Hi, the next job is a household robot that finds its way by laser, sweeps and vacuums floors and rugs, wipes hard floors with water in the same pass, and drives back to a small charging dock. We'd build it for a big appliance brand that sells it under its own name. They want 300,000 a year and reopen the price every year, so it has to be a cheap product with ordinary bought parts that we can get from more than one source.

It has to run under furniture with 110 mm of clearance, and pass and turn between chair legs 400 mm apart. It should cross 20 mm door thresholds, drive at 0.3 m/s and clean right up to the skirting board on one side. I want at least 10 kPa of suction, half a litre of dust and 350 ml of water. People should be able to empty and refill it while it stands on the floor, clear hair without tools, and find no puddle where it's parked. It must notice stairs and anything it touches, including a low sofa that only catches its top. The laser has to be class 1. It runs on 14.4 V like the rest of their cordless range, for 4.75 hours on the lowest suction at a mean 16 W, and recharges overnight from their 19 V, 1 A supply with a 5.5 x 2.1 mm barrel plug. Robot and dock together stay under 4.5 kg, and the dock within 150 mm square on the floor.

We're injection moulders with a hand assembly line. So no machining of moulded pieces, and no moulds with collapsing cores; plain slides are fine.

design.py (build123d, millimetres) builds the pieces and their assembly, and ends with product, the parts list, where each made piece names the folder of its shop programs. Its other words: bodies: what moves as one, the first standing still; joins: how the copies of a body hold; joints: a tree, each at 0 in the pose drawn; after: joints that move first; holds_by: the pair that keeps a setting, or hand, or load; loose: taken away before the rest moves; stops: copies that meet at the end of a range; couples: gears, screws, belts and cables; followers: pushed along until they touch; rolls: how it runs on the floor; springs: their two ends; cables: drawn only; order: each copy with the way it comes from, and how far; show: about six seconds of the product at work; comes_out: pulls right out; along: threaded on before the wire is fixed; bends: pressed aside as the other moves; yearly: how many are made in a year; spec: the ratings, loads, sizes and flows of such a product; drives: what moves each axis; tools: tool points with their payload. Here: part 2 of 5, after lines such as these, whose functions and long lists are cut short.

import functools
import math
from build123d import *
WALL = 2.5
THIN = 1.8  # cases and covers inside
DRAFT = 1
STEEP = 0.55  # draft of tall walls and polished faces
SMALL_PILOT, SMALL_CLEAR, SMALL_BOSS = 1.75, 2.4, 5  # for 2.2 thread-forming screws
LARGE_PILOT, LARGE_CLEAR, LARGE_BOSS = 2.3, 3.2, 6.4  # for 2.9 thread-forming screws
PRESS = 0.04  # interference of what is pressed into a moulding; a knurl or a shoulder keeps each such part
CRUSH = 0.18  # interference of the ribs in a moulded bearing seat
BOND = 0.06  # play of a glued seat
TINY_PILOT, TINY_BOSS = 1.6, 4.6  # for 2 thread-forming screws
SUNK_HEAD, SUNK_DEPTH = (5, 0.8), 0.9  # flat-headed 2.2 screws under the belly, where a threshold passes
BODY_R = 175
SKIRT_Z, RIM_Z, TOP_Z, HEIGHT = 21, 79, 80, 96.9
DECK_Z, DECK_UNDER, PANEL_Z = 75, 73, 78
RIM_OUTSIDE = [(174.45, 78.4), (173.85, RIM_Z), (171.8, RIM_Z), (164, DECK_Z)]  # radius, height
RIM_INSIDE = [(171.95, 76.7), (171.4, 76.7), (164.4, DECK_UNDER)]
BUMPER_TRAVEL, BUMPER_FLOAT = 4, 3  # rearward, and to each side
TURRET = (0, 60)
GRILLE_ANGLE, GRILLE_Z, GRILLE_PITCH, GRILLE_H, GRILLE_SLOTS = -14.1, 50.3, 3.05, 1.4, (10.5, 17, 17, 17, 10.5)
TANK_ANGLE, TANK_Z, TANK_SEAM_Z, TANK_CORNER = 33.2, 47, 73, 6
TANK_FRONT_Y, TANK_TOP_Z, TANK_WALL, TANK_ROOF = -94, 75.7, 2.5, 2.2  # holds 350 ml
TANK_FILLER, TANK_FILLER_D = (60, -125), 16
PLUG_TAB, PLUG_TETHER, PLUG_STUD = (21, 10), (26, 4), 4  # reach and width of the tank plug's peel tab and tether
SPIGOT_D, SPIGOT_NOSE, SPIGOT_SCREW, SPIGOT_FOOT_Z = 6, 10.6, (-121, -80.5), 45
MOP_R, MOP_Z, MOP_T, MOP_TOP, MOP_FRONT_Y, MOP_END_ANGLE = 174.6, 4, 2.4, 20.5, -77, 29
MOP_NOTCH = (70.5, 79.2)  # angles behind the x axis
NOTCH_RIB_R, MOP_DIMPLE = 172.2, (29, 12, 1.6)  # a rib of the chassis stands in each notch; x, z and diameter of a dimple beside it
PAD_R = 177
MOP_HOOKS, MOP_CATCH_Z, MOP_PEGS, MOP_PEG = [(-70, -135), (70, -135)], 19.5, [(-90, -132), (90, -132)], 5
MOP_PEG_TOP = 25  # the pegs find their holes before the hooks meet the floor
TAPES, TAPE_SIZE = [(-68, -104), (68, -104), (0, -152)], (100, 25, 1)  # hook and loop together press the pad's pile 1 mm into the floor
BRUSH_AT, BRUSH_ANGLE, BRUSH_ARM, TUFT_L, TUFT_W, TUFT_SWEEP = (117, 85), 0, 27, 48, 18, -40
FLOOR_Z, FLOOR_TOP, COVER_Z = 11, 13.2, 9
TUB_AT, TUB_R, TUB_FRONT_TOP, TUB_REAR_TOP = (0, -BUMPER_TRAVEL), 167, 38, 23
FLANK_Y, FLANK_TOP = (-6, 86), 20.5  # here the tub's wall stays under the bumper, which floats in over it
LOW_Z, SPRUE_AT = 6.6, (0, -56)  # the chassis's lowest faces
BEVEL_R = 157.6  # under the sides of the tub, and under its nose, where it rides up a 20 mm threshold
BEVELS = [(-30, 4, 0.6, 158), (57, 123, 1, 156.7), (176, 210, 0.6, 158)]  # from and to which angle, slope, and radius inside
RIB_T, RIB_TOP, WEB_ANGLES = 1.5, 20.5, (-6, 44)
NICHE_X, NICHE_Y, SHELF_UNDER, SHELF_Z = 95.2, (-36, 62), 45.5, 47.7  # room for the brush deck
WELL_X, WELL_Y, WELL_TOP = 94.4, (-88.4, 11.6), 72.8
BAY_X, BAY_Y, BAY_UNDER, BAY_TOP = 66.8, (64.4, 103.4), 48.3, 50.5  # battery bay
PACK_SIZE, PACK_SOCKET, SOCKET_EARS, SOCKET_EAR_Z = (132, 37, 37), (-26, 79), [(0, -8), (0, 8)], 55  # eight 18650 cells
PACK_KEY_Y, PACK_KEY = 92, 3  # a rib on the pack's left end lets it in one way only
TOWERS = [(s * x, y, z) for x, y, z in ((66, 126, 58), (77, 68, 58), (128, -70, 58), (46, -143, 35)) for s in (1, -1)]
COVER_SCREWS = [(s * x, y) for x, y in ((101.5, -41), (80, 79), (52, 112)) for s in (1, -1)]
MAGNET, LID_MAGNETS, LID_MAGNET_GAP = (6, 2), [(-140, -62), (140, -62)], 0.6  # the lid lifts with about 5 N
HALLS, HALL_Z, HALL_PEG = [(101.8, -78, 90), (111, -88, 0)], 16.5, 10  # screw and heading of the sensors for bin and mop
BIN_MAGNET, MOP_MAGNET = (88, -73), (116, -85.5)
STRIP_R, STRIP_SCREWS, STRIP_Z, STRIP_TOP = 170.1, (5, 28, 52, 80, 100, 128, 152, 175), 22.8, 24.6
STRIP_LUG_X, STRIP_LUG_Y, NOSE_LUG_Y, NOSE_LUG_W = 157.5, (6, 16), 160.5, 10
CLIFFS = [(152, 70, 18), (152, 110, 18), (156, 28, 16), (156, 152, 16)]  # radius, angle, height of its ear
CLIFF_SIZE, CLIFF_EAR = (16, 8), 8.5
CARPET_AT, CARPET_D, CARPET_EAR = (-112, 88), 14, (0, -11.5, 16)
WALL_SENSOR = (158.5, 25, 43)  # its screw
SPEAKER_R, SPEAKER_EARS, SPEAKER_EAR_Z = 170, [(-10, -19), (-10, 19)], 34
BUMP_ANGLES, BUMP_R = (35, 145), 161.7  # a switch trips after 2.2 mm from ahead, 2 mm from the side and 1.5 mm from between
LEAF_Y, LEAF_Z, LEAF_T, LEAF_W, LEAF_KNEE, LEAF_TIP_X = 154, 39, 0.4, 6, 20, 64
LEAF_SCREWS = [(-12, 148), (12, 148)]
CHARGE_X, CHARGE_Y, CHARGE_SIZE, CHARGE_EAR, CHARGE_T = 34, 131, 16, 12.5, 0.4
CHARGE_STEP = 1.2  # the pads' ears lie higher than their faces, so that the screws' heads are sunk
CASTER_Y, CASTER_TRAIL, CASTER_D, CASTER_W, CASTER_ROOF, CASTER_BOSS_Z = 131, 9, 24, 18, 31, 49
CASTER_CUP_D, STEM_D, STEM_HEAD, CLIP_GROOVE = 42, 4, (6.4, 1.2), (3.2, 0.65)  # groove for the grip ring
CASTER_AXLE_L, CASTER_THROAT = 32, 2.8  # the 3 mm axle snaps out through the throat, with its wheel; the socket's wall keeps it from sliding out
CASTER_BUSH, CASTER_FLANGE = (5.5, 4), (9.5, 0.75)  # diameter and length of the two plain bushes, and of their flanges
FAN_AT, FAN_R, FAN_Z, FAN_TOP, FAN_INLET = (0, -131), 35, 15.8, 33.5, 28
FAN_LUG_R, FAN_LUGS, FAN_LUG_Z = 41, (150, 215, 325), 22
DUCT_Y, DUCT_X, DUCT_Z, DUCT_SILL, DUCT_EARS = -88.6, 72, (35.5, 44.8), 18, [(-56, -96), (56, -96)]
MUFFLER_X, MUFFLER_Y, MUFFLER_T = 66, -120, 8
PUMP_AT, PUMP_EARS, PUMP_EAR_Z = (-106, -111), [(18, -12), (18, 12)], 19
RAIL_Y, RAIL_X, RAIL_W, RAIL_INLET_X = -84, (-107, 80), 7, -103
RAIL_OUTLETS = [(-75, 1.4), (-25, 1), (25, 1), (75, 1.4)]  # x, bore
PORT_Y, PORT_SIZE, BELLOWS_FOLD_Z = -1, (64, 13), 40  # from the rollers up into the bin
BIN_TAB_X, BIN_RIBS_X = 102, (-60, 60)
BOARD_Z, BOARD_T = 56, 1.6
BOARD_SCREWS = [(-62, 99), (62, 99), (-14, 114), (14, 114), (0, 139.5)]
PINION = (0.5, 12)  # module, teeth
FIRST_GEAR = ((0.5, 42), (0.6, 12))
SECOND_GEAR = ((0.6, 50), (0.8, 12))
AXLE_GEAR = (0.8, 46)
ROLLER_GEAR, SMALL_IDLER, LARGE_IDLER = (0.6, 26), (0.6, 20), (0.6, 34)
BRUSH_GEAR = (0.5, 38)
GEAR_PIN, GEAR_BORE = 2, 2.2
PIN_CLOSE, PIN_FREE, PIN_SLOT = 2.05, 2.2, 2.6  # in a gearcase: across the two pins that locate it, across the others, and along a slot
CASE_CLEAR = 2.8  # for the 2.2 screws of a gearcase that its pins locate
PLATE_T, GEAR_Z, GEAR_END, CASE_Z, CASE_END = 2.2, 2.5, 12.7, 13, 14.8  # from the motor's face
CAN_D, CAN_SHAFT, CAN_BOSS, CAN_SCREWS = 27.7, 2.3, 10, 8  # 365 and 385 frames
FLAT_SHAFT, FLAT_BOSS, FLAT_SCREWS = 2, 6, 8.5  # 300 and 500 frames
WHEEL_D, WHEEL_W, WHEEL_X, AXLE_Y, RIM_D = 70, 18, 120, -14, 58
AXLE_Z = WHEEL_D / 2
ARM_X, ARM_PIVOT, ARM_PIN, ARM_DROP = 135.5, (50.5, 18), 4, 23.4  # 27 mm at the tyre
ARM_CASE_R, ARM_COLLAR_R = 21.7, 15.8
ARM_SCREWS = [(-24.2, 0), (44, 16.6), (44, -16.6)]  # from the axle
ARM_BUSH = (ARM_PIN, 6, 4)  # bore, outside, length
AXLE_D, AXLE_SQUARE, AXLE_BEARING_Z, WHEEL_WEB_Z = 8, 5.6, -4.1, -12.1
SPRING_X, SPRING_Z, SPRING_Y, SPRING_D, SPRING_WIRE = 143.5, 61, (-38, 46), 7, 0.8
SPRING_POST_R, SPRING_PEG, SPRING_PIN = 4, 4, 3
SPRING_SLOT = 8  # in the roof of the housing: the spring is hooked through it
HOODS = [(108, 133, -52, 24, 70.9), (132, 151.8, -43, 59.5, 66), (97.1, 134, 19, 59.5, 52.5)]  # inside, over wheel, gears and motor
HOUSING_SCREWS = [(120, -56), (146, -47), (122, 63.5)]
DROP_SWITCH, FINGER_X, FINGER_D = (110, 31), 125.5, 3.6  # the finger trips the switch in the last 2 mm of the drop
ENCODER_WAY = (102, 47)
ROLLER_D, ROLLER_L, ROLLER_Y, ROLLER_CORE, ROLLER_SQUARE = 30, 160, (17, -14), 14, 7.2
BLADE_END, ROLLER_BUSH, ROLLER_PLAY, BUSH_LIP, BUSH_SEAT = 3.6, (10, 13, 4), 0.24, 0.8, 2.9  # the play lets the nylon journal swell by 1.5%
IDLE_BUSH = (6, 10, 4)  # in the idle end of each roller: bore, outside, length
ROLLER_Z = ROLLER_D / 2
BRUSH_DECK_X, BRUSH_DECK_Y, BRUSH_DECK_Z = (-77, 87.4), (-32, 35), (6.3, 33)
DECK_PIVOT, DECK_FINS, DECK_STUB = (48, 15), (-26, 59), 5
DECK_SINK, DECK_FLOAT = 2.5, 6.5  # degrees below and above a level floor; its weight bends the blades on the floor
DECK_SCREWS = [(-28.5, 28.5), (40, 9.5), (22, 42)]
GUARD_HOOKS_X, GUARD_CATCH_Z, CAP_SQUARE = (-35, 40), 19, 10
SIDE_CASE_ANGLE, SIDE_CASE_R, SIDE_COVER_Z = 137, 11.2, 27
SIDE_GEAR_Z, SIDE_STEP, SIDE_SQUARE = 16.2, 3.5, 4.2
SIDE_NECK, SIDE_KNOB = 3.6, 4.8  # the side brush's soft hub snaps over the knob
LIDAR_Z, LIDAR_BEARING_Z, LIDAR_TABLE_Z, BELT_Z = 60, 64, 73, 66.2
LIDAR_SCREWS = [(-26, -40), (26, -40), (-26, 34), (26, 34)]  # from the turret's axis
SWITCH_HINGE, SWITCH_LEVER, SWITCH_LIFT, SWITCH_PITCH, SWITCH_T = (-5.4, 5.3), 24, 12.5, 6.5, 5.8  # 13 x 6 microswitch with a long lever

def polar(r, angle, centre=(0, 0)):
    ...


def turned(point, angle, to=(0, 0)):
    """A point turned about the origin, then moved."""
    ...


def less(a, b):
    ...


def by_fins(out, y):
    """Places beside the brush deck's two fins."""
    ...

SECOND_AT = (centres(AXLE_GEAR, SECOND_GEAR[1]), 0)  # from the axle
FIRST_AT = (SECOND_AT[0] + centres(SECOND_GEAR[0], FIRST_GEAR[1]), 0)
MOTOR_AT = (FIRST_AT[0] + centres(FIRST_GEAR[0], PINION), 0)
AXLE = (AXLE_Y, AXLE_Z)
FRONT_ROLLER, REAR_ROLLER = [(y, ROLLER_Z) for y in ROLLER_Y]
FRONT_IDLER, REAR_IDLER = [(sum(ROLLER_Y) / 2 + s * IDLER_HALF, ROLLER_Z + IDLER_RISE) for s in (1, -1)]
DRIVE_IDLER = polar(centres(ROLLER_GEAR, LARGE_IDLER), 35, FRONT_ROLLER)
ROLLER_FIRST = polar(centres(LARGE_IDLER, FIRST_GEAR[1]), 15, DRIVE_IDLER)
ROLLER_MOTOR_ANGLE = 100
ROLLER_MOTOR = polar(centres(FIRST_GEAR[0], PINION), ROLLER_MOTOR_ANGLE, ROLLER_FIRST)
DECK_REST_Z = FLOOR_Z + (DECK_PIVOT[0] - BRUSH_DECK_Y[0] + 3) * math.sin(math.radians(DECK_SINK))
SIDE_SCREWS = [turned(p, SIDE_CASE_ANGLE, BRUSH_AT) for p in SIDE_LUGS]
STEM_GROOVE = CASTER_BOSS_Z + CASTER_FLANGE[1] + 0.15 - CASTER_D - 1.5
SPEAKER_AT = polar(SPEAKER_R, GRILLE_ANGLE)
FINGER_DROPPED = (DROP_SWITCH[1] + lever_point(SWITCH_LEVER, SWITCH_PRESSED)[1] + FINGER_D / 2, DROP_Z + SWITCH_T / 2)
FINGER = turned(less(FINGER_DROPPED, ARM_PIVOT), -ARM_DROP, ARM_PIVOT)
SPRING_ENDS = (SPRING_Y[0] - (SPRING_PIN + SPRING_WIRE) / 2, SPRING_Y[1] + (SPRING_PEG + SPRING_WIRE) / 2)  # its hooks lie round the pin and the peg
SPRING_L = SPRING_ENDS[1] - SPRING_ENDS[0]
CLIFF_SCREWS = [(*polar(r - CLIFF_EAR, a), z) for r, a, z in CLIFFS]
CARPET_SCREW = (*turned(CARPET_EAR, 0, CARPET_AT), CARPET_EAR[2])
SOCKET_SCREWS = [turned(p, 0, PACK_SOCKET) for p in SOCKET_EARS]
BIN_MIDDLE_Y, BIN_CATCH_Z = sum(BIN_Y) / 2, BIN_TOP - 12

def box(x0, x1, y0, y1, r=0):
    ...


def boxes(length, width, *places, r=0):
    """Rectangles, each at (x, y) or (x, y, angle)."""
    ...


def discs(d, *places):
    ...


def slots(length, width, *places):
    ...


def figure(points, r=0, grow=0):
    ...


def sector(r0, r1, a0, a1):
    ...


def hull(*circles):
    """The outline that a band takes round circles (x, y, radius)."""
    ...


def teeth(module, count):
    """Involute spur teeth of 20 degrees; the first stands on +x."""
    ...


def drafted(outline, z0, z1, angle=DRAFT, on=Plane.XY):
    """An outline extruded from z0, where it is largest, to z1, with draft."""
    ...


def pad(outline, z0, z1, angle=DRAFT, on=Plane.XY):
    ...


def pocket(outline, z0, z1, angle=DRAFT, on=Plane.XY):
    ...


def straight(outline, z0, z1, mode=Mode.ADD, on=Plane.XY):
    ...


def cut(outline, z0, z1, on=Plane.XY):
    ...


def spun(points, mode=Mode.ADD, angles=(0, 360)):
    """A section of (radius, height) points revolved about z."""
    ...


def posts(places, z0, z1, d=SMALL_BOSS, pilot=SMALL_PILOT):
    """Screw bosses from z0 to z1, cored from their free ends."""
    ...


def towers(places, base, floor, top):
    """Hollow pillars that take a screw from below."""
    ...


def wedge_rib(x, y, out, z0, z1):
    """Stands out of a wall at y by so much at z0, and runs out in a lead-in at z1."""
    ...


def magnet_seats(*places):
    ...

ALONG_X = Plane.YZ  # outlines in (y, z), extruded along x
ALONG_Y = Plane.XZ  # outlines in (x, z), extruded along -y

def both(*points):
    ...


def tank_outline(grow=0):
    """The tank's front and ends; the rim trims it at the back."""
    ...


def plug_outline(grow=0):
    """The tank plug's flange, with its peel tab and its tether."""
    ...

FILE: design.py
@functools.cache
def make_tank_top():
    lean = (TANK_SEAM_Z - TANK_Z) * math.tan(math.radians(STEEP))
    r = BODY_R - 0.5 + lean
    with BuildPart() as room:
        spun([(0, TANK_SEAM_Z), (158.4, TANK_SEAM_Z), (158, TANK_TOP_Z - TANK_ROOF), (0, TANK_TOP_Z - TANK_ROOF)])
        spun([(r - TANK_WALL, TANK_SEAM_Z), *RIM_INSIDE])
        add(drafted(tank_outline(lean - TANK_WALL), TANK_SEAM_Z, TOP_Z), mode=Mode.INTERSECT)
    with BuildPart() as top:
        spun([(0, TANK_SEAM_Z), (r, TANK_SEAM_Z), *RIM_OUTSIDE, (160.4, DECK_Z), (160, TANK_TOP_Z), (0, TANK_TOP_Z)])
        add(drafted(tank_outline(lean), TANK_SEAM_Z, TOP_Z), mode=Mode.INTERSECT)
        add(room.part, mode=Mode.SUBTRACT)
        spun([(162, 74.2), (165.6, 74.8), (171.2, 77.8), (171.8, 79.5), (162, 79.5)], Mode.SUBTRACT, (263, 277))  # a finger gets under the lid here
        # sunk filler, with a scoop for a fingertip under the plug's tab
        filler, scoop = Location(TANK_FILLER), (TANK_FILLER[0] - PLUG_TAB[0] - 3, TANK_FILLER[1])
        straight(filler * plug_outline(2), TANK_TOP_Z - 3.5, TANK_TOP_Z - 1)
        pad(slots(26, 20, scoop), TANK_TOP_Z - 1, TANK_TOP_Z - 7.8, 10)
        cut(filler * plug_outline(0.2), TANK_TOP_Z - 1.6, TOP_Z)
        pocket(slots(22.6, 16.6, scoop), TANK_TOP_Z, TANK_TOP_Z - 6, 10)
        cut(filler * (discs(TANK_FILLER_D) + discs(PLUG_STUD, (PLUG_TETHER[0], 0))), TANK_Z, TOP_Z)
        pad(boxes(20, 1.4, *both((60, TANK_FRONT_Y - TANK_WALL - 0.7))), TANK_TOP_Z - 0.2, TANK_SEAM_Z - 1.5)  # locating lips
        for a in (240, 300):
            pad(sector(r - TANK_WALL - 1.9, r - TANK_WALL - 0.15, a - 5, a + 5), 77.2, TANK_SEAM_Z - 1.5)
    return top.part


@functools.cache
def make_tank_plug():
    """Peels out by its tab and hangs on its tether; plug and stud have a bead under the tank's top, and the plug a vent."""
    r, stud = TANK_FILLER_D / 2, PLUG_STUD / 2
    with BuildPart() as anchor:
        spun([(0, 0), (stud + 0.15, 0), (stud + 0.15, -2), (stud + 0.7, -2.1), (stud - 0.6, -4.5), (0, -4.5)])
    with BuildPart() as plug:
        straight(plug_outline() - discs(1.3), 0, 1.5)
        spun([(r + 0.25, 0), (r + 0.25, -2), (r + 0.65, -2.6), (r - 0.6, -4.5), (r - 1.8, -4.5), (r - 1.8, 0)])
        add(Pos(PLUG_TETHER[0], 0) * anchor.part)
    return plug.part


def hook(x, y, thick, z0, catch, barb, ramp=0.65):
    """A snap hook 8 wide whose face stands at y; a negative barb points back. It lets go over its ramp."""
    back, top = y - math.copysign(thick, barb), catch + 3
    section = [(back - math.copysign(0.2, barb), z0), (y - barb / 5, z0), (y, catch), (y + barb, catch + ramp), (y + barb, catch + 1), (y - barb / 3, top), (back, top)]
    with BuildPart() as snap:
        pad(boxes(8, 8, (x, y)), z0, top + 1)
        straight(figure(section), x - 5, x + 5, Mode.INTERSECT, ALONG_X)
    return snap.part


def mop_dimples(reach=MOP_R):
    x, z, d = MOP_DIMPLE
    return drafted(discs(d, *both((x, z))), math.sqrt(MOP_R ** 2 - x ** 2) - 0.5, reach, 0, ALONG_Y)


@functools.cache
def make_mop_holder():
    plate = MOP_Z + MOP_T
    with BuildPart() as holder:
        front = [(180, -200), polar(200, -MOP_END_ANGLE), polar(MOP_R - 3, -MOP_END_ANGLE), (136, MOP_FRONT_Y)]
        straight(discs(2 * MOP_R) & figure(front + [(-x, y) for x, y in reversed(front)]), MOP_Z, plate)
        for a0, a1 in ((MOP_END_ANGLE, MOP_NOTCH[0]), (MOP_NOTCH[1], 180 - MOP_NOTCH[1]), (180 - MOP_NOTCH[0], 180 - MOP_END_ANGLE)):
            pad(sector(MOP_R - WALL, MOP_R, -a1, -a0), plate, MOP_TOP, STEEP)
        pad(boxes(1.4, 40, *both((30, -112), (90, -116))) + boxes(1.4, 22, *both((125, -95))), plate, FLOOR_Z)  # bear on the chassis
        pad(discs(MOP_PEG, *MOP_PEGS), plate, MOP_PEG_TOP)
        chamfer(holder.edges().group_by(Axis.Z)[-1], 1.5)
        pocket(discs(2.6, *MOP_PEGS), MOP_Z, FLOOR_Z)
        straight(magnet_seats(MOP_MAGNET), plate, plate + MAGNET[1])
        for x, y in MOP_HOOKS:
            add(hook(x, y, 1.3, plate, MOP_CATCH_Z, 0.8))
            cut(box(x - 4.5, x + 4.5, y - 0.16, y + 3), MOP_Z, plate)
        cut(discs(6, *[(x, RAIL_Y) for x, _ in RAIL_OUTLETS]), MOP_Z, plate)
        add(mop_dimples(), mode=Mode.SUBTRACT)
    return holder.part


@functools.cache
def make_mop_pad():
    with BuildPart() as cloth:
        with BuildSketch() as outline:
            Circle(PAD_R)
            add(box(-200, 200, -MOP_R + 0.6, MOP_FRONT_Y + 2), mode=Mode.INTERSECT)
            fillet(outline.vertices().group_by(Axis.Y)[-1], 8)
        extrude(amount=MOP_Z)
    return cloth.part


@functools.cache
def make_mop_tape():
    return flat_piece(boxes(*TAPE_SIZE[:2], (0, 0), r=2), TAPE_SIZE[2])


# ================================================================ chassis
def wheel_opening(side):
    (x0, _, y0, _, _), (_, x1, y1, _, _) = HOODS[:2]
    return figure([(side * x, y) for x, y in ((x0, y0), (HOODS[0][1], y0), (HOODS[0][1], y1), (x1, y1), (x1, 44), (x0, 44))], 2)


def mop_blocks(grow=0):
    a0, a1 = MOP_NOTCH[0] + 0.3 - grow / 3, MOP_NOTCH[1] - 0.3 + grow / 3
    return sector(160 - grow, 169.6 + grow, -a1, -a0) + sector(160 - grow, 169.6 + grow, 180 + a0, 180 + a1)


def housing_notches(grow=0):
    """In the tub's wall, for the corners of the wheel housings."""
    return boxes(30 + 2 * grow, 22 + 2 * grow, *both((155, 56)))


def lug_notches(grow=0):
    """The bumper strip's end lugs come up through them."""
    y0, y1 = STRIP_LUG_Y[0] - 0.4 - grow, STRIP_LUG_Y[1] + 0.16 + grow
    return box(STRIP_LUG_X - 0.3 - grow, BODY_R, y0, y1) + box(-BODY_R, 0.3 + grow - STRIP_LUG_X, y0, y1)


def nose_notch(grow=0):
    """The bumper strip's middle lug floats in it."""
    half = NOSE_LUG_W / 2 + BUMPER_FLOAT + 0.2 + grow
    return box(-half, half, NOSE_LUG_Y - BUMPER_TRAVEL - 0.6 - grow, 170)


def shelf_tongue(grow=0):
    """Carries the lidar's rear posts, and ties the niche to the battery bay."""
    return box(-32 - grow, 32 + grow, 10, 24 + grow, 3) + box(-12 - grow, 20 + grow, 10, BAY_Y[0])


def bay_outline(grow):
    """The battery bay, with the channel for the pack's key."""
    channel = boxes(2 * (PACK_KEY + grow), PACK_KEY + 2 + 2 * grow, (-BAY_X, PACK_KEY_Y), r=0.8 + grow)
    return box(-BAY_X - grow, BAY_X + grow, BAY_Y[0] - grow, BAY_Y[1] + grow, 2 + 0.8 * grow) + channel


def rail_outline(grow):
    return box(RAIL_X[0] - grow, RAIL_X[1] + grow, RAIL_Y - RAIL_W / 2 - grow, RAIL_Y + RAIL_W / 2 + grow, 3 + grow)


def bevel(r0, r1, z, a0, a1, slope):
    with BuildPart() as wedge:
        spun([(r0, z), (r1, z), (r1, z + (r1 - r0) * slope)], angles=(a0, a1))
    return Pos(*TUB_AT) * wedge.part


def switch_holes(at, angle):
    """For a microswitch's peg and its screw."""
    return [turned((s * SWITCH_PITCH / 2, 0), angle, at) for s in (-1, 1)]


BUMP_HOLES = [switch_holes(polar(BUMP_R, a), a + 90 * s) for a, s in zip(BUMP_ANGLES, (1, -1))]

@functools.cache
def make_chassis():
    """Carries every module; only its wall shows, in the bumper's gaps and the mop holder's notches."""
    caster = (0, CASTER_Y)
    with BuildPart() as chassis:
        pad(discs(2 * TUB_R, TUB_AT), TUB_FRONT_TOP, FLOOR_Z, STEEP)
        pocket(discs(2 * (TUB_R - WALL), TUB_AT), TUB_FRONT_TOP, FLOOR_TOP, STEEP)
        pocket(box(-200, 200, -200, FLANK_Y[0] + 1), TUB_FRONT_TOP + 1, TUB_REAR_TOP)
        pocket(box(-200, 200, *FLANK_Y), TUB_FRONT_TOP + 1, FLANK_TOP)
        for a0, a1, slope, inside in BEVELS:
            add(bevel(inside, TUB_R - 1.6, FLOOR_TOP, a0 - 0.7, a1 + 0.7, slope))
        pocket(housing_notches(), TUB_FRONT_TOP + 1, FLOOR_TOP)
        # stops of the bumper, behind and ahead of its end lugs, and the seats of its switches
        reach = 2 * (STRIP_R - 2.5 - BUMPER_FLOAT)
        spans = box(-200, 200, FLANK_Y[0] - 2, STRIP_LUG_Y[0] - BUMPER_TRAVEL + 0.05) + box(-200, 200, STRIP_LUG_Y[1] - 1, WALL_SENSOR[1] + 2)
        pad((discs(reach - 0.1, TUB_AT) - discs(reach - 5.4, TUB_AT)) & spans, FLOOR_TOP, STRIP_TOP, STEEP)
        for angle, (peg, screw_at) in zip(BUMP_ANGLES, BUMP_HOLES):
            pad(discs(TINY_BOSS + 0.5, screw_at) + boxes(3.4, 2.7, (*peg, angle)), FLOOR_TOP, TUB_FRONT_TOP, STEEP)
            straight(discs(2, peg), TUB_FRONT_TOP, TUB_FRONT_TOP + 3)
            cut(discs(TINY_PILOT, screw_at), TUB_FRONT_TOP - 6, TUB_FRONT_TOP)
        # bin well, with a gap in its back for the fan duct and one in each side for the hooks of the bin's cover
        pad(box(-WELL_X - 2.7, WELL_X + 2.7, WELL_Y[0] - 2.7, WELL_Y[1] + 2.7, 5) - box(-WELL_X, WELL_X, *WELL_Y, 2.3), FLOOR_TOP, WELL_TOP, STEEP)
        pocket(box(-DUCT_X - 1.2, DUCT_X + 1.2, -95, -85), WELL_TOP, DUCT_SILL)
        pocket(boxes(2 * WELL_X + 8, 18, (0, BIN_MIDDLE_Y)), WELL_TOP, BIN_CATCH_Z - 4)
        # niche of the brush deck, battery bay and caster socket: domes, hollow from below
        pad(box(-NICHE_X - WALL, NICHE_X + WALL, NICHE_Y[0] - WALL, 15.2, 1), FLOOR_TOP, SHELF_Z, STEEP)
        pad(bay_outline(WALL), FLOOR_TOP, BAY_TOP, STEEP)
        straight(shelf_tongue(), SHELF_UNDER, SHELF_Z)
        for x in BIN_RIBS_X:  # press the bin's foot back against the filter's gasket
            add(wedge_rib(x, NICHE_Y[0] - 2, -1.32, FLOOR_TOP, FLOOR_TOP + 14))
        pad(discs(CASTER_CUP_D + 6, caster), FLOOR_TOP, CASTER_ROOF + WALL)
        pocket(box(-NICHE_X, NICHE_X, *NICHE_Y, 2), FLOOR_Z, SHELF_UNDER, STEEP)
        pocket(bay_outline(0), FLOOR_Z, BAY_UNDER, STEEP)
        pocket(discs(CASTER_CUP_D + 2, caster), FLOOR_Z, CASTER_ROOF)
        pad(discs(CASTER_FLANGE[0] + 0.4, caster) + boxes(2.2, 4, (0, CASTER_Y + 5.4)), CASTER_ROOF + WALL, CASTER_BOSS_Z, STEEP)
        # bearings and upper stop of the brush deck
        y, z = DECK_PIVOT
        pad(boxes(3, 21, *by_fins(3, y + 5.3)), FLOOR_Z, z + 7)
        cut(hull((y, z, DECK_STUB / 2 + 0.1), (y, 0, DECK_STUB / 2 + 0.4)), -70, 70, on=ALONG_X)
        pad(boxes(1.6, 16, *both((55, ROLLER_Y[1]))), SHELF_UNDER, ROLLER_Z + ROLLER_D / 2 + 3 + (y - ROLLER_Y[1]) * math.sin(math.radians(DECK_FLOAT)))
        # dishes below the floor: for the fan's motor, the charging pads and the mop holder's notches
        pad(discs(42, FAN_AT) + mop_blocks(), FLOOR_Z, LOW_Z)
        pad(discs(7, SPRUE_AT), FLOOR_Z, LOW_Z)
        pocket(discs(38, FAN_AT), FLOOR_TOP, LOW_Z + 2)
        pocket(mop_blocks(-2.2), FLOOR_TOP, LOW_Z + 2)
        notches = (-sum(MOP_NOTCH) / 2, 180 + sum(MOP_NOTCH) / 2)
        pad(boxes(3.4, RIB_T, *[(*polar(NOTCH_RIB_R - 1.7, a), a) for a in notches]), TUB_REAR_TOP, FLOOR_Z - 1, STEEP)
        straight(boxes(CHARGE_SIZE, 24, *both((CHARGE_X, CHARGE_Y - 4.6)), r=2), FLOOR_Z, COVER_Z)
        cut(boxes(CHARGE_SIZE - 4, 12, *both((CHARGE_X, CHARGE_Y - 0.6)), r=1), FLOOR_Z, FLOOR_TOP)
        cut(boxes(8, 9.2, *both((CHARGE_X, CHARGE_Y - CHARGE_EAR + 0.2))), COVER_Z, COVER_Z + CHARGE_STEP)  # for the pads' ears
        # exhaust channel; the nipple of the water rail, and the step that locates it
        pad(rail_outline(1.3) - rail_outline(0.05), FLOOR_Z, FLOOR_Z - 1.2)
        pad(box(37, 80, MUFFLER_Y - WALL, MUFFLER_Y) + boxes(40, WALL, (110.9, -99.1, -30)), FLOOR_TOP, DUCT_Z[1], STEEP)
        pad(discs(4.3, (RAIL_INLET_X, RAIL_Y)), FLOOR_TOP, FLOOR_TOP + 6)
        # pillars and bosses
        for top in (58, 35):
            towers([t for t in TOWERS if t[2] == top], FLOOR_Z, FLOOR_TOP, top)
        posts([(x, y + TURRET[1]) for x, y in LIDAR_SCREWS[:2]], SHELF_Z, LIDAR_Z)
        posts([(x, y + TURRET[1]) for x, y in LIDAR_SCREWS[2:]], BAY_TOP, LIDAR_Z)
        posts(BOARD_SCREWS[:2], BAY_TOP, BOARD_Z)
        posts(BOARD_SCREWS[2:], CASTER_ROOF + WALL, BOARD_Z)
        posts(LEAF_SCREWS, CASTER_ROOF + WALL, LEAF_Z)
        posts([polar(FAN_LUG_R, a, FAN_AT) for a in FAN_LUGS], FLOOR_TOP, FAN_LUG_Z)
        posts(DUCT_EARS, FLOOR_TOP, DUCT_Z[0])
        posts([turned(p, 0, PUMP_AT) for p in PUMP_EARS], FLOOR_TOP, PUMP_EAR_Z)
        posts(SIDE_SCREWS, FLOOR_TOP, SIDE_COVER_Z - 2)
        posts([turned(p, GRILLE_ANGLE, SPEAKER_AT) for p in SPEAKER_EARS], FLOOR_TOP, SPEAKER_EAR_Z)
        posts([WALL_SENSOR], FLOOR_TOP, WALL_SENSOR[2])
        from_below = COVER_SCREWS + both((CHARGE_X, CHARGE_Y - CHARGE_EAR))
        pad(discs(SMALL_BOSS, *from_below), FLOOR_TOP, FLOOR_TOP + 4)
        for p in CLIFF_SCREWS + [CARPET_SCREW]:
            pad(discs(SMALL_BOSS, p), FLOOR_TOP, p[2])
        hall_pegs = [polar(HALL_PEG, p[2], p) for p in HALLS]
        pad(discs(SMALL_BOSS, *HALLS) + discs(3.6, *hall_pegs), FLOOR_TOP, HALL_Z)
        straight(discs(2, *hall_pegs), HALL_Z, HALL_Z + 2)
        x, y = SPIGOT_SCREW  # a fence, tied to the nearest pillar, keeps the spigot square
        posts([SPIGOT_SCREW], FLOOR_TOP, SPIGOT_FOOT_Z)
        pad(box(x - 1.2, x + 1.2, y + 1.5, y + 3.5), FLOOR_TOP, SPIGOT_FOOT_Z, STEEP)
        fence = [(3.5, 2.1), (3.5, 4.6), (-1, 4.6), (-2.8, 7.8), (-6, 5.8), (-3.5, 2.1)]
        pad(figure([(x + u, y + v) for u, v in fence]), FLOOR_TOP, SPIGOT_FOOT_Z + 2, STEEP)
        pad(discs(SMALL_BOSS, *SOCKET_SCREWS), BAY_TOP, SOCKET_EAR_Z)
        straight(boxes(10, 1.8, *[(x, y + 1) for x, y in MOP_HOOKS]), FLOOR_TOP, MOP_CATCH_Z)  # the mop holder's hooks catch on these
        ribs = boxes(RIB_T, 24, *both((49.6, 117.5))) + boxes(48.4, RIB_T, *both((91.8, 63.6))) + boxes(62, RIB_T, *both((126.5, -62))) + boxes(62, RIB_T, (-99, 102)) + boxes(RIB_T, 70, (-61, -125.8))
        pad(ribs & discs(2 * TUB_R - 2, TUB_AT), FLOOR_TOP, RIB_TOP)
        webs = boxes(2.6, 4, *[(*polar(TUB_R - 3, a, TUB_AT), a) for a in WEB_ANGLES]) + boxes(4, 2.6, (150.6, -60.6)) + boxes(14, 2.8, (0, BAY_Y[1] + 3.1))
        pad(webs, FLOOR_TOP, TUB_REAR_TOP - 0.5)  # close gaps that would be slivers of steel in the mould
        for a0, a1, slope, _ in BEVELS:
            add(bevel(BEVEL_R, TUB_R + 2, FLOOR_Z, a0, a1, slope), mode=Mode.SUBTRACT)
        # openings
        floor = discs(SMALL_PILOT, *from_below, *CLIFF_SCREWS, CARPET_SCREW, *HALLS) + discs(LARGE_CLEAR, *both(*HOUSING_SCREWS)) + discs(2, (RAIL_INLET_X, RAIL_Y)) + discs(MOP_PEG, *MOP_PEGS)
        cut(floor, LOW_Z, FLOOR_TOP + 7)
        pocket(discs(MOP_PEG + 2, *MOP_PEGS), FLOOR_Z, FLOOR_Z + 1, 45)
        cut(boxes(CLIFF_SIZE[0] + 0.3, CLIFF_SIZE[1] + 0.3, *[(*polar(r, a), a - 90) for r, a, _ in CLIFFS], r=1.5), FLOOR_Z, RIB_TOP)
        latches = boxes(9, 2.8, *[(x, y - 1.3) for x, y in MOP_HOOKS]) + boxes(7, 2.4, *both((CHARGE_X, CHARGE_Y + CHARGE_SIZE / 2 + 0.6)))
        cut(wheel_opening(1) + wheel_opening(-1) + latches + discs(CARPET_D + 0.3, CARPET_AT) + discs(14.2, BRUSH_AT), FLOOR_Z, FLOOR_TOP)
        cut(boxes(PORT_SIZE[0] + 5.12, PORT_SIZE[1] + 5.12, (0, PORT_Y), r=6.56), SHELF_UNDER, SHELF_Z)
        cut(boxes(16.6, 7.6, PACK_SOCKET, r=1), BAY_UNDER, SOCKET_EAR_Z)
        cut(discs(SMALL_PILOT, *SOCKET_SCREWS), BAY_TOP - 0.5, SOCKET_EAR_Z)  # blind, so that no screw faces the cells
        for end, way in ((CASTER_ROOF, 1), (CASTER_BOSS_Z, -1)):  # seats of the caster's bushes
            cut(discs(CASTER_BUSH[0] - 2 * PRESS, caster), end, end + way * (CASTER_BUSH[1] - 0.5))
            pocket(discs(CASTER_BUSH[0] - 0.3, caster), end, (CASTER_ROOF + CASTER_BOSS_Z) / 2)
        pocket(lug_notches(), STRIP_TOP, FLOOR_Z, STEEP)
        pocket(nose_notch(), FLOOR_Z, STRIP_TOP + 0.2, STEEP)
    return chassis.part


@functools.cache
def make_bottom_cover():
    """Shuts the battery bay, keeps the deck's pivots, and is the deck's lower stop."""
    y, z = DECK_PIVOT
    with BuildPart() as cover:
        front = discs(2 * BEVEL_R, TUB_AT) & box(-140, 140, 67.5, BODY_R)
        outline = front + box(-106.5, 106.5, -46, 70, 3) - box(-NICHE_X - 0.2, NICHE_X + 0.2, BRUSH_DECK_Y[0] - 1.2, y - 3.5, 2)
        straight(outline, COVER_Z, FLOOR_Z)
        add(bevel(BEVEL_R - 1.5, BEVEL_R + 1, COVER_Z, 20, 160, 1), mode=Mode.SUBTRACT)
        cut(discs(7.8, *[t for t in TOWERS if t[1] > 0]), COVER_Z, FLOOR_Z)  # the top shell's screws are reached through it
        cut(boxes(3.6, 20, *by_fins(-0.3, y - 4)) + boxes(14, 5, *[(x, BRUSH_DECK_Y[0] - 1.3) for x in GUARD_HOOKS_X]), COVER_Z, FLOOR_Z)
        straight(boxes(2.4, DECK_STUB, *by_fins(3.2, y)), FLOOR_Z, z - DECK_STUB / 2 - 0.1)
        cut(boxes(CLIFF_SIZE[0] + 4, CLIFF_SIZE[1] + 14, *[(*polar(r + 5, a), a - 90) for r, a, _ in CLIFFS], r=3), COVER_Z, FLOOR_Z)
        cut(discs(CASTER_CUP_D + 2, (0, CASTER_Y)) + box(-12, 12, CASTER_Y, 170) + boxes(CHARGE_SIZE + 1, 27, *both((CHARGE_X, CHARGE_Y - 3.8)), r=2), COVER_Z, FLOOR_Z)
        cut(discs(22, BRUSH_AT) + discs(CARPET_D + 2, CARPET_AT) + discs(SMALL_CLEAR, *COVER_SCREWS), COVER_Z, FLOOR_Z)
        cut(discs(SUNK_HEAD[0] + 0.6, *COVER_SCREWS), COVER_Z, COVER_Z + SUNK_DEPTH)
    return cover.part


# ================================================================ gears, z outward from the motor's face
def pinion(shaft):
    with BuildPart() as gear:
        straight(teeth(*PINION), 0, 4.3)
        cut(discs(shaft - PRESS), 0, 5)
    return gear.part


@functools.cache
def make_motor_pinion():
    return pinion(CAN_SHAFT)


@functools.cache
def make_side_pinion():
    return pinion(FLAT_SHAFT)


def core_out(size, hub, z0, z1, web=2.2):
    """Leaves a hub, a rim and a web in the middle of a wheel."""
    ring = discs(size[0] * (size[1] - 2.5) - 3.6) - discs(hub)
    pocket(ring, z0, (z0 + z1 - web) / 2)
    pocket(ring, z1, (z0 + z1 + web) / 2)


@functools.cache
def make_first_gear():
    with BuildPart() as gear:
        straight(teeth(*FIRST_GEAR[0]), GEAR_Z + 0.4, 6.4)
        core_out(FIRST_GEAR[0], 9.4, GEAR_Z + 0.4, 6.4)
        straight(teeth(*FIRST_GEAR[1]), 6.4, GEAR_END)
        straight(discs(4.6), GEAR_Z, 3)
        cut(discs(GEAR_BORE), 0, CASE_END)
    return gear.part


@functools.cache
def make_second_gear():
    with BuildPart() as gear:
        straight(teeth(*SECOND_GEAR[0]), 8.9, GEAR_END - 0.3)
        core_out(SECOND_GEAR[0], 12.6, 8.9, GEAR_END - 0.3)
        straight(teeth(*SECOND_GEAR[1]), GEAR_Z, 8.9)
        straight(discs(4.6), 12, GEAR_END)
        cut(discs(GEAR_BORE), 0, CASE_END)
    return gear.part


@functools.cache
def make_axle_gear():
    """Its shaft runs in the ball bearing, and ends in the square that drives the wheel."""
    with BuildPart() as gear:
        straight(teeth(*AXLE_GEAR), GEAR_Z + 0.4, 8.3)
        core_out(AXLE_GEAR, 8, GEAR_Z + 0.4, 8.3, 2.4)
        straight(discs(10.4), AXLE_BEARING_Z + 5, 4.5)
        straight(discs(AXLE_D + PRESS), AXLE_BEARING_Z + 0.2, 1)
        pad(boxes(AXLE_SQUARE, AXLE_SQUARE, (0, 0), r=0.6), AXLE_BEARING_Z + 0.2, WHEEL_WEB_Z + 0.2, STEEP)
        pad(discs(7.4), 8.3, GEAR_END)
        straight(discs(5.6), GEAR_END, CASE_END)
        cut(discs(LARGE_PILOT), WHEEL_WEB_Z, AXLE_BEARING_Z)
        pocket(discs(3.3), CASE_END, AXLE_BEARING_Z)
    return gear.part


def idler(size, cored):
    with BuildPart() as gear:
        straight(teeth(*size), 7, GEAR_END - 0.3)
        straight(discs(4.6), 12, GEAR_END)
        if cored:
            core_out(size, 6, 7, GEAR_END - 0.3)
        cut(discs(GEAR_BORE), 0, CASE_END)
    return gear.part


@functools.cache
def make_small_idler():
    return idler(SMALL_IDLER, False)


@functools.cache
def make_large_idler():
    return idler(LARGE_IDLER, True)


def roller_square(grow=0):
    return boxes(ROLLER_SQUARE + grow, ROLLER_SQUARE + grow, (0, 0), r=0.8)


@functools.cache
def make_roller_gear():
    with BuildPart() as gear:
        straight(teeth(*ROLLER_GEAR), 7, GEAR_END - 0.3)
        shoulder = BUSH_LIP + ROLLER_BUSH[2] + 0.2
        straight(discs(11.6), shoulder, 7)
        straight(discs(ROLLER_BUSH[0] - ROLLER_PLAY), 0, shoulder)
        straight(roller_square(), 0, -2.8)
        loft([Pos(0, 0, -2.8) * roller_square(), Pos(0, 0, -7) * roller_square(-1.8)])  # tapered, so that the roller tilts out
        straight(discs(7), 12, GEAR_END)
        straight(discs(4), GEAR_END, CASE_END)
        pocket(discs(3.4), -7, 11, STEEP)
    return gear.part


@functools.cache
def make_side_gear():
    """Two of them stand one step apart, the pinion downward."""
    with BuildPart() as gear:
        straight(teeth(*PINION), 0, SIDE_STEP + 0.2)
        straight(teeth(*BRUSH_GEAR), SIDE_STEP + 0.2, 2 * SIDE_STEP - 0.5)
        cut(discs(GEAR_BORE), 0, 10)
    return gear.part


@functools.cache
def make_side_output_gear():
    with BuildPart() as gear:
        straight(teeth(*BRUSH_GEAR), SIDE_GEAR_Z + 0.2, SIDE_GEAR_Z + 3)
        straight(discs(8), FLOOR_Z + 4.3, SIDE_GEAR_Z + 0.2)
        straight(discs(5.92), FLOOR_Z - 0.6, FLOOR_Z + 4.3)
        pad(boxes(SIDE_SQUARE, SIDE_SQUARE, (0, 0), r=0.5), FLOOR_Z - 0.6, 6.6, STEEP)
        pad(discs(4.4), SIDE_GEAR_Z + 3, SIDE_COVER_Z - 0.2)
        straight(discs(3), SIDE_COVER_Z - 0.2, SIDE_COVER_Z + THIN)
        spun([(0, 6.8), (SIDE_NECK / 2, 6.8), (SIDE_NECK / 2, 5.2), (SIDE_KNOB / 2, 4.6), (SIDE_KNOB / 2, 4.3), (1.6, 3.7), (0, 3.7)])
        cut(discs(SMALL_PILOT), 3, SIDE_GEAR_Z + 2)  # cored, so that it doesn't sink
    return gear.part


# ================================================================ wheel modules
def motor_holes(at, angle, boss, screws, clear):
    return discs(boss + 0.1, at) + discs(clear, *[polar(screws, angle + a, at) for a in (0, 180)])


def pin_slots(width, datum, *pins):
    """They point at the pin that has the round hole, and take up the scatter of the mouldings' shrinkage."""
    return slots(PIN_SLOT, width, *[(x, y, math.degrees(math.atan2(datum[1] - y, datum[0] - x))) for x, y in pins])


def pin_holes(datum, clock):
    """A round hole locates a gearcase, and a close slot clocks it."""
    return discs(PIN_CLOSE, datum) + pin_slots(PIN_CLOSE, datum, clock)


def wheel_arm():
    """The plate that carries motor, gears and wheel; the origin is on the axle."""
    pivot, peg, finger = [less(p, AXLE) for p in (ARM_PIVOT, (SPRING_Y[1], SPRING_Z), FINGER)]
    inner, outer = HOODS[2][0] + 0.4 - ARM_X, HOODS[1][1] - 0.8 - ARM_X
    with BuildPart() as arm:
        plate = hull((0, 0, ARM_CASE_R), (*MOTOR_AT, ARM_COLLAR_R)) + hull((*pivot, 4.7), (MOTOR_AT[0], -6, 8)) + hull((*peg, SPRING_POST_R), (*finger, FINGER_D / 2 + 0.4), (MOTOR_AT[0] + 1, 6, 8))
        straight(plate + discs(6, *ARM_SCREWS), 0, PLATE_T)
        pad(discs(2 * ARM_COLLAR_R - 0.2, MOTOR_AT) - discs(CAN_D + 0.3, MOTOR_AT), 0, -12)  # collar round the motor
        pad(discs(ARM_PIN + 5.2, pivot), 0, inner, 0.65)
        pad(discs(ARM_PIN + 4.6, pivot), PLATE_T, outer)
        pad(discs(SPRING_PEG + 0.1, peg), PLATE_T, outer - 0.2, STEEP)
        pad(discs(FINGER_D + 0.15, finger), 0, FINGER_X - ARM_X, STEEP)  # works the wheel-drop switch
        pad(discs(20.4), 0, AXLE_BEARING_Z - 1.4)
        pocket(discs(CAN_D + 0.7, MOTOR_AT), -14, 0)
        cut(discs(16.04) - discs(1, *[polar(8.5 - CRUSH / 2, a) for a in range(0, 360, 60)]), AXLE_BEARING_Z, PLATE_T)  # ribbed seat of the 688 bearing
        cut(discs(16.04), AXLE_BEARING_Z + 4.5, PLATE_T)
        cut(discs(13.4) + discs(ARM_PIN + 0.15, pivot), -50, 20)
        pocket(discs(5.5, pivot), inner, outer - 3, 0.65)  # the pin bears in a bush at one end and in the moulding at the other
        cut(discs(ARM_BUSH[1] - PRESS, pivot), inner, inner + ARM_BUSH[2])
        cut(motor_holes(MOTOR_AT, 90, CAN_BOSS, CAN_SCREWS, 2.8) + discs(GEAR_PIN - PRESS / 2, FIRST_AT, SECOND_AT) + discs(CASE_CLEAR, *ARM_SCREWS), 0, PLATE_T)
    return arm.part


@functools.cache
def make_right_arm():
    return wheel_arm()


@functools.cache
def make_left_arm():
    with BuildPart() as arm:
        add(wheel_arm())
        mirror(about=Plane.XY, mode=Mode.REPLACE)
    return arm.part


@functools.cache
def make_wheel_gearcase():
    with BuildPart() as case:
        pad(hull((0, 0, ARM_CASE_R), (*MOTOR_AT, 13.2)), PLATE_T, CASE_END)
        pad(slots(6.6, 5, (ARM_SCREWS[0][0] + 0.8, 0), *[(x, y * 0.95, 90) for x, y in ARM_SCREWS[1:]]), PLATE_T, 9)
        pocket(hull((0, 0, ARM_CASE_R - 1.7), (*MOTOR_AT, 11.5)), PLATE_T, CASE_Z)
        cut(discs(SMALL_PILOT, *ARM_SCREWS) + pin_holes(SECOND_AT, FIRST_AT) + discs(5.8), 0, CASE_END)
    return case.part


@functools.cache
def make_wheel():
    z0, z1 = WHEEL_X - ARM_X - WHEEL_W / 2, WHEEL_X - ARM_X + WHEEL_W / 2
    with BuildPart() as wheel:
        straight(discs(RIM_D), WHEEL_WEB_Z - 2, WHEEL_WEB_Z)
        pad(discs(RIM_D) - discs(RIM_D - 4), WHEEL_WEB_Z, z1)
        pad(discs(RIM_D) - discs(RIM_D - 4), WHEEL_WEB_Z - 2, z0)
        pad(boxes(23, 1.4, *[(*polar(16.5, a), a) for a in range(0, 360, 60)]), WHEEL_WEB_Z - 2, z0 + 3)
        pad(discs(10.6), WHEEL_WEB_Z, AXLE_BEARING_Z)
        pocket(boxes(AXLE_SQUARE + 0.06, AXLE_SQUARE + 0.06, (0, 0), r=0.5), AXLE_BEARING_Z, WHEEL_WEB_Z, STEEP)
        cut(discs(LARGE_CLEAR), z0, z1)
    return wheel.part


@functools.cache
def make_tyre():
    """Two rows of lugs, half a pitch apart."""
    z0, z1 = WHEEL_X - ARM_X - WHEEL_W / 2, WHEEL_X - ARM_X + WHEEL_W / 2
    lean = math.tan(math.radians(DRAFT))
    inside = [(RIM_D / 2 - (WHEEL_WEB_Z - 2 - z0) * lean, z0), (RIM_D / 2, WHEEL_WEB_Z - 2), (RIM_D / 2, WHEEL_WEB_Z), (RIM_D / 2 - (z1 - WHEEL_WEB_Z) * lean, z1)]
    middle = (z0 + z1) / 2
    with BuildPart() as tyre:
        spun(inside + [(WHEEL_D / 2 - 1, z1), (WHEEL_D / 2, z1 - 1.5), (WHEEL_D / 2, z0 + 1.5), (WHEEL_D / 2 - 1, z0)])
        for start, face, floor in ((0, z0, middle - 1), (9, z1, middle + 1)):
            pocket(boxes(8, 5.4, *[(*polar(WHEEL_D / 2 + 0.4, a), a) for a in range(start, 360, 18)], r=0.8), face, floor, 2)
    return tyre.part


def wheel_housing():
    with BuildPart() as housing:
        for x0, x1, y0, y1, roof in HOODS:
            pad(box(x0 - THIN, x1 + THIN, y0 - THIN, y1 + THIN, 4.8), FLOOR_TOP, roof + THIN, STEEP)
        pad(discs(LARGE_BOSS, *HOUSING_SCREWS), FLOOR_TOP, FLOOR_TOP + 8)
        for x0, x1, y0, y1, roof in HOODS:
            pocket(box(x0, x1, y0, y1, 3), FLOOR_TOP, roof, STEEP)
        # one rib is the arm's upper stop and holds the spring's pin; the other meets the spring post as the wheel drops
        stop_y = turned(less((SPRING_Y[1], SPRING_Z), ARM_PIVOT), ARM_DROP, ARM_PIVOT)[0] - SPRING_POST_R
        finger_clear = ARM_X + 0.2
        pad(box(finger_clear, finger_clear + 1.8, HOODS[1][2] - 0.5, AXLE_Y + 8), HOODS[1][4], AXLE_Z + ARM_CASE_R + 0.03, STEEP)
        pad(box(finger_clear, finger_clear + 1.8, 0, stop_y + 0.05), HOODS[1][4], 58, STEEP)
        pad(box(finger_clear, finger_clear + 1.8, stop_y - 5, stop_y + 0.05), 58, 55.25, STEEP)
        front = FINGER[0] + FINGER_D / 2 + 0.6  # the finger comes up through the roof, and runs in a slot of the wall
        pocket(box(FINGER_X - 1, 134.6, front - FINGER_D - 1.2, front) + box(129.4, 134.6, FINGER_DROPPED[0] - FINGER_D, front), HOODS[2][4] - 1, HOODS[2][4] + 9, STEEP)
        cut(box(SPRING_X - SPRING_SLOT / 2, SPRING_X + SPRING_SLOT / 2, SPRING_ENDS[0] - 2, SPRING_ENDS[1] + 2, 2), HOODS[1][4], HOODS[1][4] + THIN)
        peg, screw_at = switch_holes(DROP_SWITCH, 180)
        straight(discs(2, peg), HOODS[2][4] + THIN, HOODS[2][4] + THIN + 3)
        pad(discs(TINY_BOSS, screw_at), HOODS[2][4], HOODS[2][4] - 2.7)
        cut(discs(TINY_PILOT, screw_at), HOODS[2][4] - 3, HOODS[2][4] + THIN)
        cut(discs(8, ENCODER_WAY), HOODS[2][4] - 1, HOODS[2][4] + THIN)
        cut(discs(LARGE_PILOT, *HOUSING_SCREWS), FLOOR_TOP, FLOOR_TOP + 8)
        cut(discs(ARM_PIN - PRESS, ARM_PIVOT), 90, 160, on=ALONG_X)
        cut(discs(SPRING_PIN - PRESS, (SPRING_Y[0], SPRING_Z)), ARM_X, 160, on=ALONG_X)
    return housing.part


@functools.cache
def make_right_wheel_housing():
    return wheel_housing()


@functools.cache
def make_left_wheel_housing():
    with BuildPart() as housing:
        add(make_right_wheel_housing())
        mirror(about=Plane.YZ, mode=Mode.REPLACE)
    return housing.part


@functools.cache
def make_wheel_spring():
    with BuildPart() as spring:
        straight(discs(SPRING_D) - discs(SPRING_D - 2 * SPRING_WIRE), 0, SPRING_L)
        eye = SPRING_PEG + 0.8
        hooks = [(-SPRING_D / 2, z) for z in ((eye + SPRING_WIRE) / 2 - 0.02, SPRING_L - (eye + SPRING_WIRE) / 2 + 0.02)]
        cut(slots(SPRING_D + eye, eye, *hooks), -SPRING_D, SPRING_D, on=ALONG_Y)  # its hooks are open downward
    return spring.part


# ================================================================ caster
@functools.cache
def make_caster_fork():
    roof = CASTER_D + 1.5
    with BuildPart() as fork:
        pad(discs(CASTER_CUP_D), FLOOR_Z - 1, roof + 2)
        pocket(discs(CASTER_CUP_D - 3.2), FLOOR_Z - 1, roof)
        pad(boxes(2.4, 14, *both((CASTER_W / 2 + 1.6, -CASTER_TRAIL + 1.4)), r=1), roof, CASTER_D / 2 - 3.5)
        pocket(boxes(CASTER_W + 2, 8, (0, -CASTER_CUP_D / 2 + 1)), FLOOR_Z - 1, CASTER_D / 2 + 7.5)  # the wheel trails out through the skirt
        pad(discs(STEM_D + 4.4), roof + 2, CASTER_ROOF - CASTER_FLANGE[1] - 0.05)
        cut(discs(STEM_D - 0.06), roof, CASTER_ROOF)
        # the axle's seat, the throat below it, and a slit above it that lets the jaws spread
        y, z, half = -CASTER_TRAIL, CASTER_D / 2, CASTER_THROAT / 2
        throat = figure([(y - half, z), (y - half, z - 2), (y - 2.6, z - 4), (y + 2.6, z - 4), (y + half, z - 2), (y + half, z)])
        cut(discs(3 + BOND, (y, z)) + throat + box(y - 0.6, y + 0.6, z - 1, z + 10), -14, 14, on=ALONG_X)
        for side in (1, -1):
            cut(discs(3.4, (-CASTER_TRAIL, CASTER_D / 2)), side * 14, side * 25, on=ALONG_X)
    return fork.part


@functools.cache
def make_caster_wheel():
    with BuildPart() as wheel:
        with BuildSketch(Plane.XZ):
            with BuildLine():
                crown = ThreePointArc((CASTER_D / 2 - 2.2, -CASTER_W / 2), (CASTER_D / 2, 0), (CASTER_D / 2 - 2.2, CASTER_W / 2))
                Polyline(crown @ 1, (1.68, CASTER_W / 2), (1.56, 0), (1.68, -CASTER_W / 2), crown @ 0)
            make_face()
        revolve(axis=Axis.Z)
        for side in (1, -1):
            pocket(discs(CASTER_D - 7.2) - discs(6.6), side * CASTER_W / 2, side * 1.2)
    return wheel.part


@functools.cache
def make_caster_stem():
    """Headed; z = 0 is under its head. The grip ring in its groove lets the caster pull out by hand."""
    with BuildPart() as stem:
        straight(discs(STEM_HEAD[0]), -STEM_HEAD[1], 0)
        straight(discs(STEM_D), 0, STEM_GROOVE + 2.2)
        chamfer(stem.edges().group_by(Axis.Z)[-1], 0.3)
        cut(discs(STEM_D + 1) - discs(CLIP_GROOVE[0]), STEM_GROOVE, STEM_GROOVE + CLIP_GROOVE[1])
    return stem.part


# ================================================================ brush deck
def scroll(x0, x1, shrink):
    """The vault over the two rollers."""
    with BuildPart() as vault:
        pad(box(x0, x1, BRUSH_DECK_Y[0] + shrink, BRUSH_DECK_Y[1] - shrink), BRUSH_DECK_Z[0], BRUSH_DECK_Z[1] - shrink, STEEP)
        fillet(vault.faces().sort_by(Axis.Z)[-1].edges().filter_by(Axis.X), 17.6 - shrink)
    return vault.part

def fin_chamfer():
    """Lets the deck's fins slide over a threshold."""
    y, z = DECK_PIVOT[0], BRUSH_DECK_Z[0]
    return drafted(figure([(y - 6, z), (y + 4, z), (y + 4, z + 4.4)]), DECK_FINS[0] - 2, DECK_FINS[1] + 2, 0, ALONG_X)


@functools.cache
def make_brush_deck():
    (x0, x1), (y0, y1), (z0, z1) = BRUSH_DECK_X, BRUSH_DECK_Y, BRUSH_DECK_Z
    y, z = DECK_PIVOT
    with BuildPart() as deck:
        add(scroll(x0, x1, 0))
        pad(boxes(PORT_SIZE[0] + 3.2, PORT_SIZE[1] + 3.2, (0, PORT_Y), r=5.6), z1, z1 + 2.5)
        for (by, bz), foot in zip(DECK_SCREWS[:2], (20, z0)):  # bosses for the gear plate
            pad(box(x0, x0 + 9, by - 2.6 - 3.5 * (by > 0), by + 2.6), foot, bz + 2.6, STEEP)
        pad(boxes(2.2, y + 3.5 - y1 + 1, *by_fins(-0.3, (y + 3.5 + y1 - 1) / 2)), z0, z + 4)
        add(fin_chamfer(), mode=Mode.SUBTRACT)
        for root, tip in zip(by_fins(-0.3, y), by_fins(5, y)):
            straight(discs(DECK_STUB, DECK_PIVOT), root[0], tip[0], on=ALONG_X)
        straight(boxes(16, 3.5, *both((65, y0 - 1.25))), DECK_REST_Z, DECK_REST_Z + 2)  # rest on the bottom cover when the robot is lifted
        pad(boxes(10, 2, *[(x, edge) for x in GUARD_HOOKS_X for edge in (y0 + 0.2, y1 - 0.2)]), z0, GUARD_CATCH_Z, STEEP)
        add(scroll(x0 - 5, x1 - 2, THIN), mode=Mode.SUBTRACT)
        pocket(boxes(*PORT_SIZE, (0, PORT_Y), r=4), z1 - THIN, z1 + 3)
        pocket(boxes(6, CAP_SQUARE + 0.4, *[(x1 - 1, ry) for ry in ROLLER_Y]), z0, ROLLER_Z + CAP_SQUARE / 2 + 0.05, STEEP)
        cut(discs(SMALL_PILOT, *DECK_SCREWS[:2]), x0 - 1, x0 + 7, on=ALONG_X)
    return deck.part


def roller_case(grow):
    low = [(*REAR_ROLLER, 9.1), (*FRONT_ROLLER, 9.1), (*ROLLER_FIRST, 11.8), (*DRIVE_IDLER, 11.6), (*FRONT_IDLER, 7.4), (*REAR_IDLER, 7.4)]
    high = [(*ROLLER_MOTOR, 11.5), (DRIVE_IDLER[0] + 8, DRIVE_IDLER[1] + 2, 10)]
    return hull(*[(x, y, r + grow) for x, y, r in low]) + hull(*[(x, y, r + grow) for x, y, r in high])


def roller_ears():
    inward = [(-19, 22), (37, 17), (30, 35)]
    return [hull((*ear, 2.9), (*root, 4.5)) for ear, root in zip(DECK_SCREWS, inward)]


ROLLER_PINS = [ROLLER_FIRST, DRIVE_IDLER, FRONT_IDLER, REAR_IDLER]


@functools.cache
def make_roller_gear_plate():
    """Shuts the deck's left end; x and y are the robot's y and z, and the gears lie at -z."""
    with BuildPart() as plate:
        straight(roller_case(1.6) + roller_ears() + box(*BRUSH_DECK_Y, *BRUSH_DECK_Z, 4) + discs(CAN_D - 0.5, ROLLER_MOTOR), 0, -PLATE_T)
        straight(discs(ROLLER_BUSH[1] + 4, FRONT_ROLLER, REAR_ROLLER), -PLATE_T, -BUSH_LIP - BUSH_SEAT)
        pad(discs(4.7, *ROLLER_PINS[1:]), -PLATE_T, -6.8)
        pad(discs(SMALL_BOSS, DECK_SCREWS[2]), 0, 3)
        cut(discs(ROLLER_BUSH[1] - 2 * PRESS, FRONT_ROLLER, REAR_ROLLER), -10, -BUSH_LIP)
        cut(discs(ROLLER_BUSH[0] + 1, FRONT_ROLLER, REAR_ROLLER) + discs(GEAR_PIN - PRESS, *ROLLER_PINS) + discs(SMALL_CLEAR, *DECK_SCREWS[:2]) + discs(SMALL_PILOT, DECK_SCREWS[2]), -10, 5)
        cut(motor_holes(ROLLER_MOTOR, ROLLER_MOTOR_ANGLE + 90, CAN_BOSS, CAN_SCREWS, 2.8), -PLATE_T, 0)
    return plate.part


@functools.cache
def make_roller_gearcase():
    with BuildPart() as case:
        pad(roller_case(1.6), -PLATE_T, -CASE_END)
        straight(roller_ears()[0] + roller_ears()[1:], -PLATE_T, -PLATE_T - 2)
        pocket(roller_case(0), -PLATE_T, -CASE_Z)
        cut(pin_holes(ROLLER_FIRST, REAR_IDLER) + pin_slots(PIN_FREE, ROLLER_FIRST, DRIVE_IDLER, FRONT_IDLER), -CASE_END, 0)
        cut(discs(CASE_CLEAR, *DECK_SCREWS) + discs(4.2, FRONT_ROLLER, REAR_ROLLER), -CASE_END, 0)
    return case.part


def roller_bores():
    """The square socket with the bore behind it; at the idle end the bush's lead-in and seat, and the bore behind them."""
    foot, d = ROLLER_L - IDLE_BUSH[2], IDLE_BUSH[1]
    seat = drafted(discs(d + 0.4), ROLLER_L, foot + BUSH_SEAT, 10) + drafted(discs(d - PRESS), foot + BUSH_SEAT, foot, 0)
    return drafted(roller_square(0.4), 0, 8) + drafted(discs(ROLLER_SQUARE), 8, 70, STEEP), seat + drafted(discs(d - 1.2), foot, 70, STEEP)


@functools.cache
def make_roller_core():
    with BuildPart() as core:
        straight(discs(ROLLER_CORE), 0, ROLLER_L)
        for bore in roller_bores():
            add(bore, mode=Mode.SUBTRACT)
    return core.part


def roller_sleeve(blades, twist):
    """Blades in a V, which lead hair to the middle."""
    with BuildPart() as sleeve:
        straight(discs(ROLLER_CORE + 3), 0, ROLLER_L)
        for a in blades:
            blade = boxes(7.4, 1.4, (*polar(ROLLER_D / 2 - 3.75, a - twist / 2), a - twist / 2)).face()
            half = Pos(0, 0, BLADE_END) * Solid.extrude_linear_with_rotation(blade, (0, 0, 0), (0, 0, ROLLER_L / 2 - BLADE_END), twist)
            add([half, half.mirror(Plane.XY.offset(ROLLER_L / 2))])
        cut(discs(ROLLER_CORE), 0, ROLLER_L)
    return sleeve.part


@functools.cache
def make_rear_roller():
    return roller_sleeve(range(30, 360, 60), -40)


@functools.cache
def make_front_roller():
    """Three blades, and three channels for bristle strips."""
    with BuildPart() as sleeve:
        add(roller_sleeve(range(60, 360, 120), 40))
        straight(boxes(2.6, 4, *[(*polar(9.2, a), a) for a in range(0, 360, 120)]), BLADE_END, ROLLER_L - BLADE_END)
        cut(boxes(4, 1.6, *[(*polar(10.5, a), a) for a in range(0, 360, 120)]), BLADE_END + 1.9, ROLLER_L - BLADE_END - 1.9)
    return sleeve.part


@functools.cache
def make_bristle_strip():
    with BuildPart() as strip:
        straight(box(ROLLER_CORE / 2 + 1.5, ROLLER_D / 2 - 0.05, -0.8, 0.8), BLADE_END + 1.9, ROLLER_L - BLADE_END - 1.9)
        cut(boxes(6, 1, *[(ROLLER_D / 2 - 1, z) for z in range(10, ROLLER_L - 5, 7)]), -1, 1, on=ALONG_Y)
    return strip.part


@functools.cache
def make_roller_cap():
    """The roller's bush runs on its peg; the disc shields it from hair, and the square sits in the deck."""
    with BuildPart() as cap:
        straight(discs(17), 0, 1.2)
        pad(discs(IDLE_BUSH[0] - 0.1), 0, -5.5, STEEP)
        chamfer(cap.edges().group_by(Axis.Z)[0], 0.6)
        straight(boxes(CAP_SQUARE, CAP_SQUARE, (0, 0), r=1), 1.2, 4.2)
        pocket(discs(6), 4.2, 1.6)
        pocket(discs(2.6), 1.6, -3.8)
    return cap.part
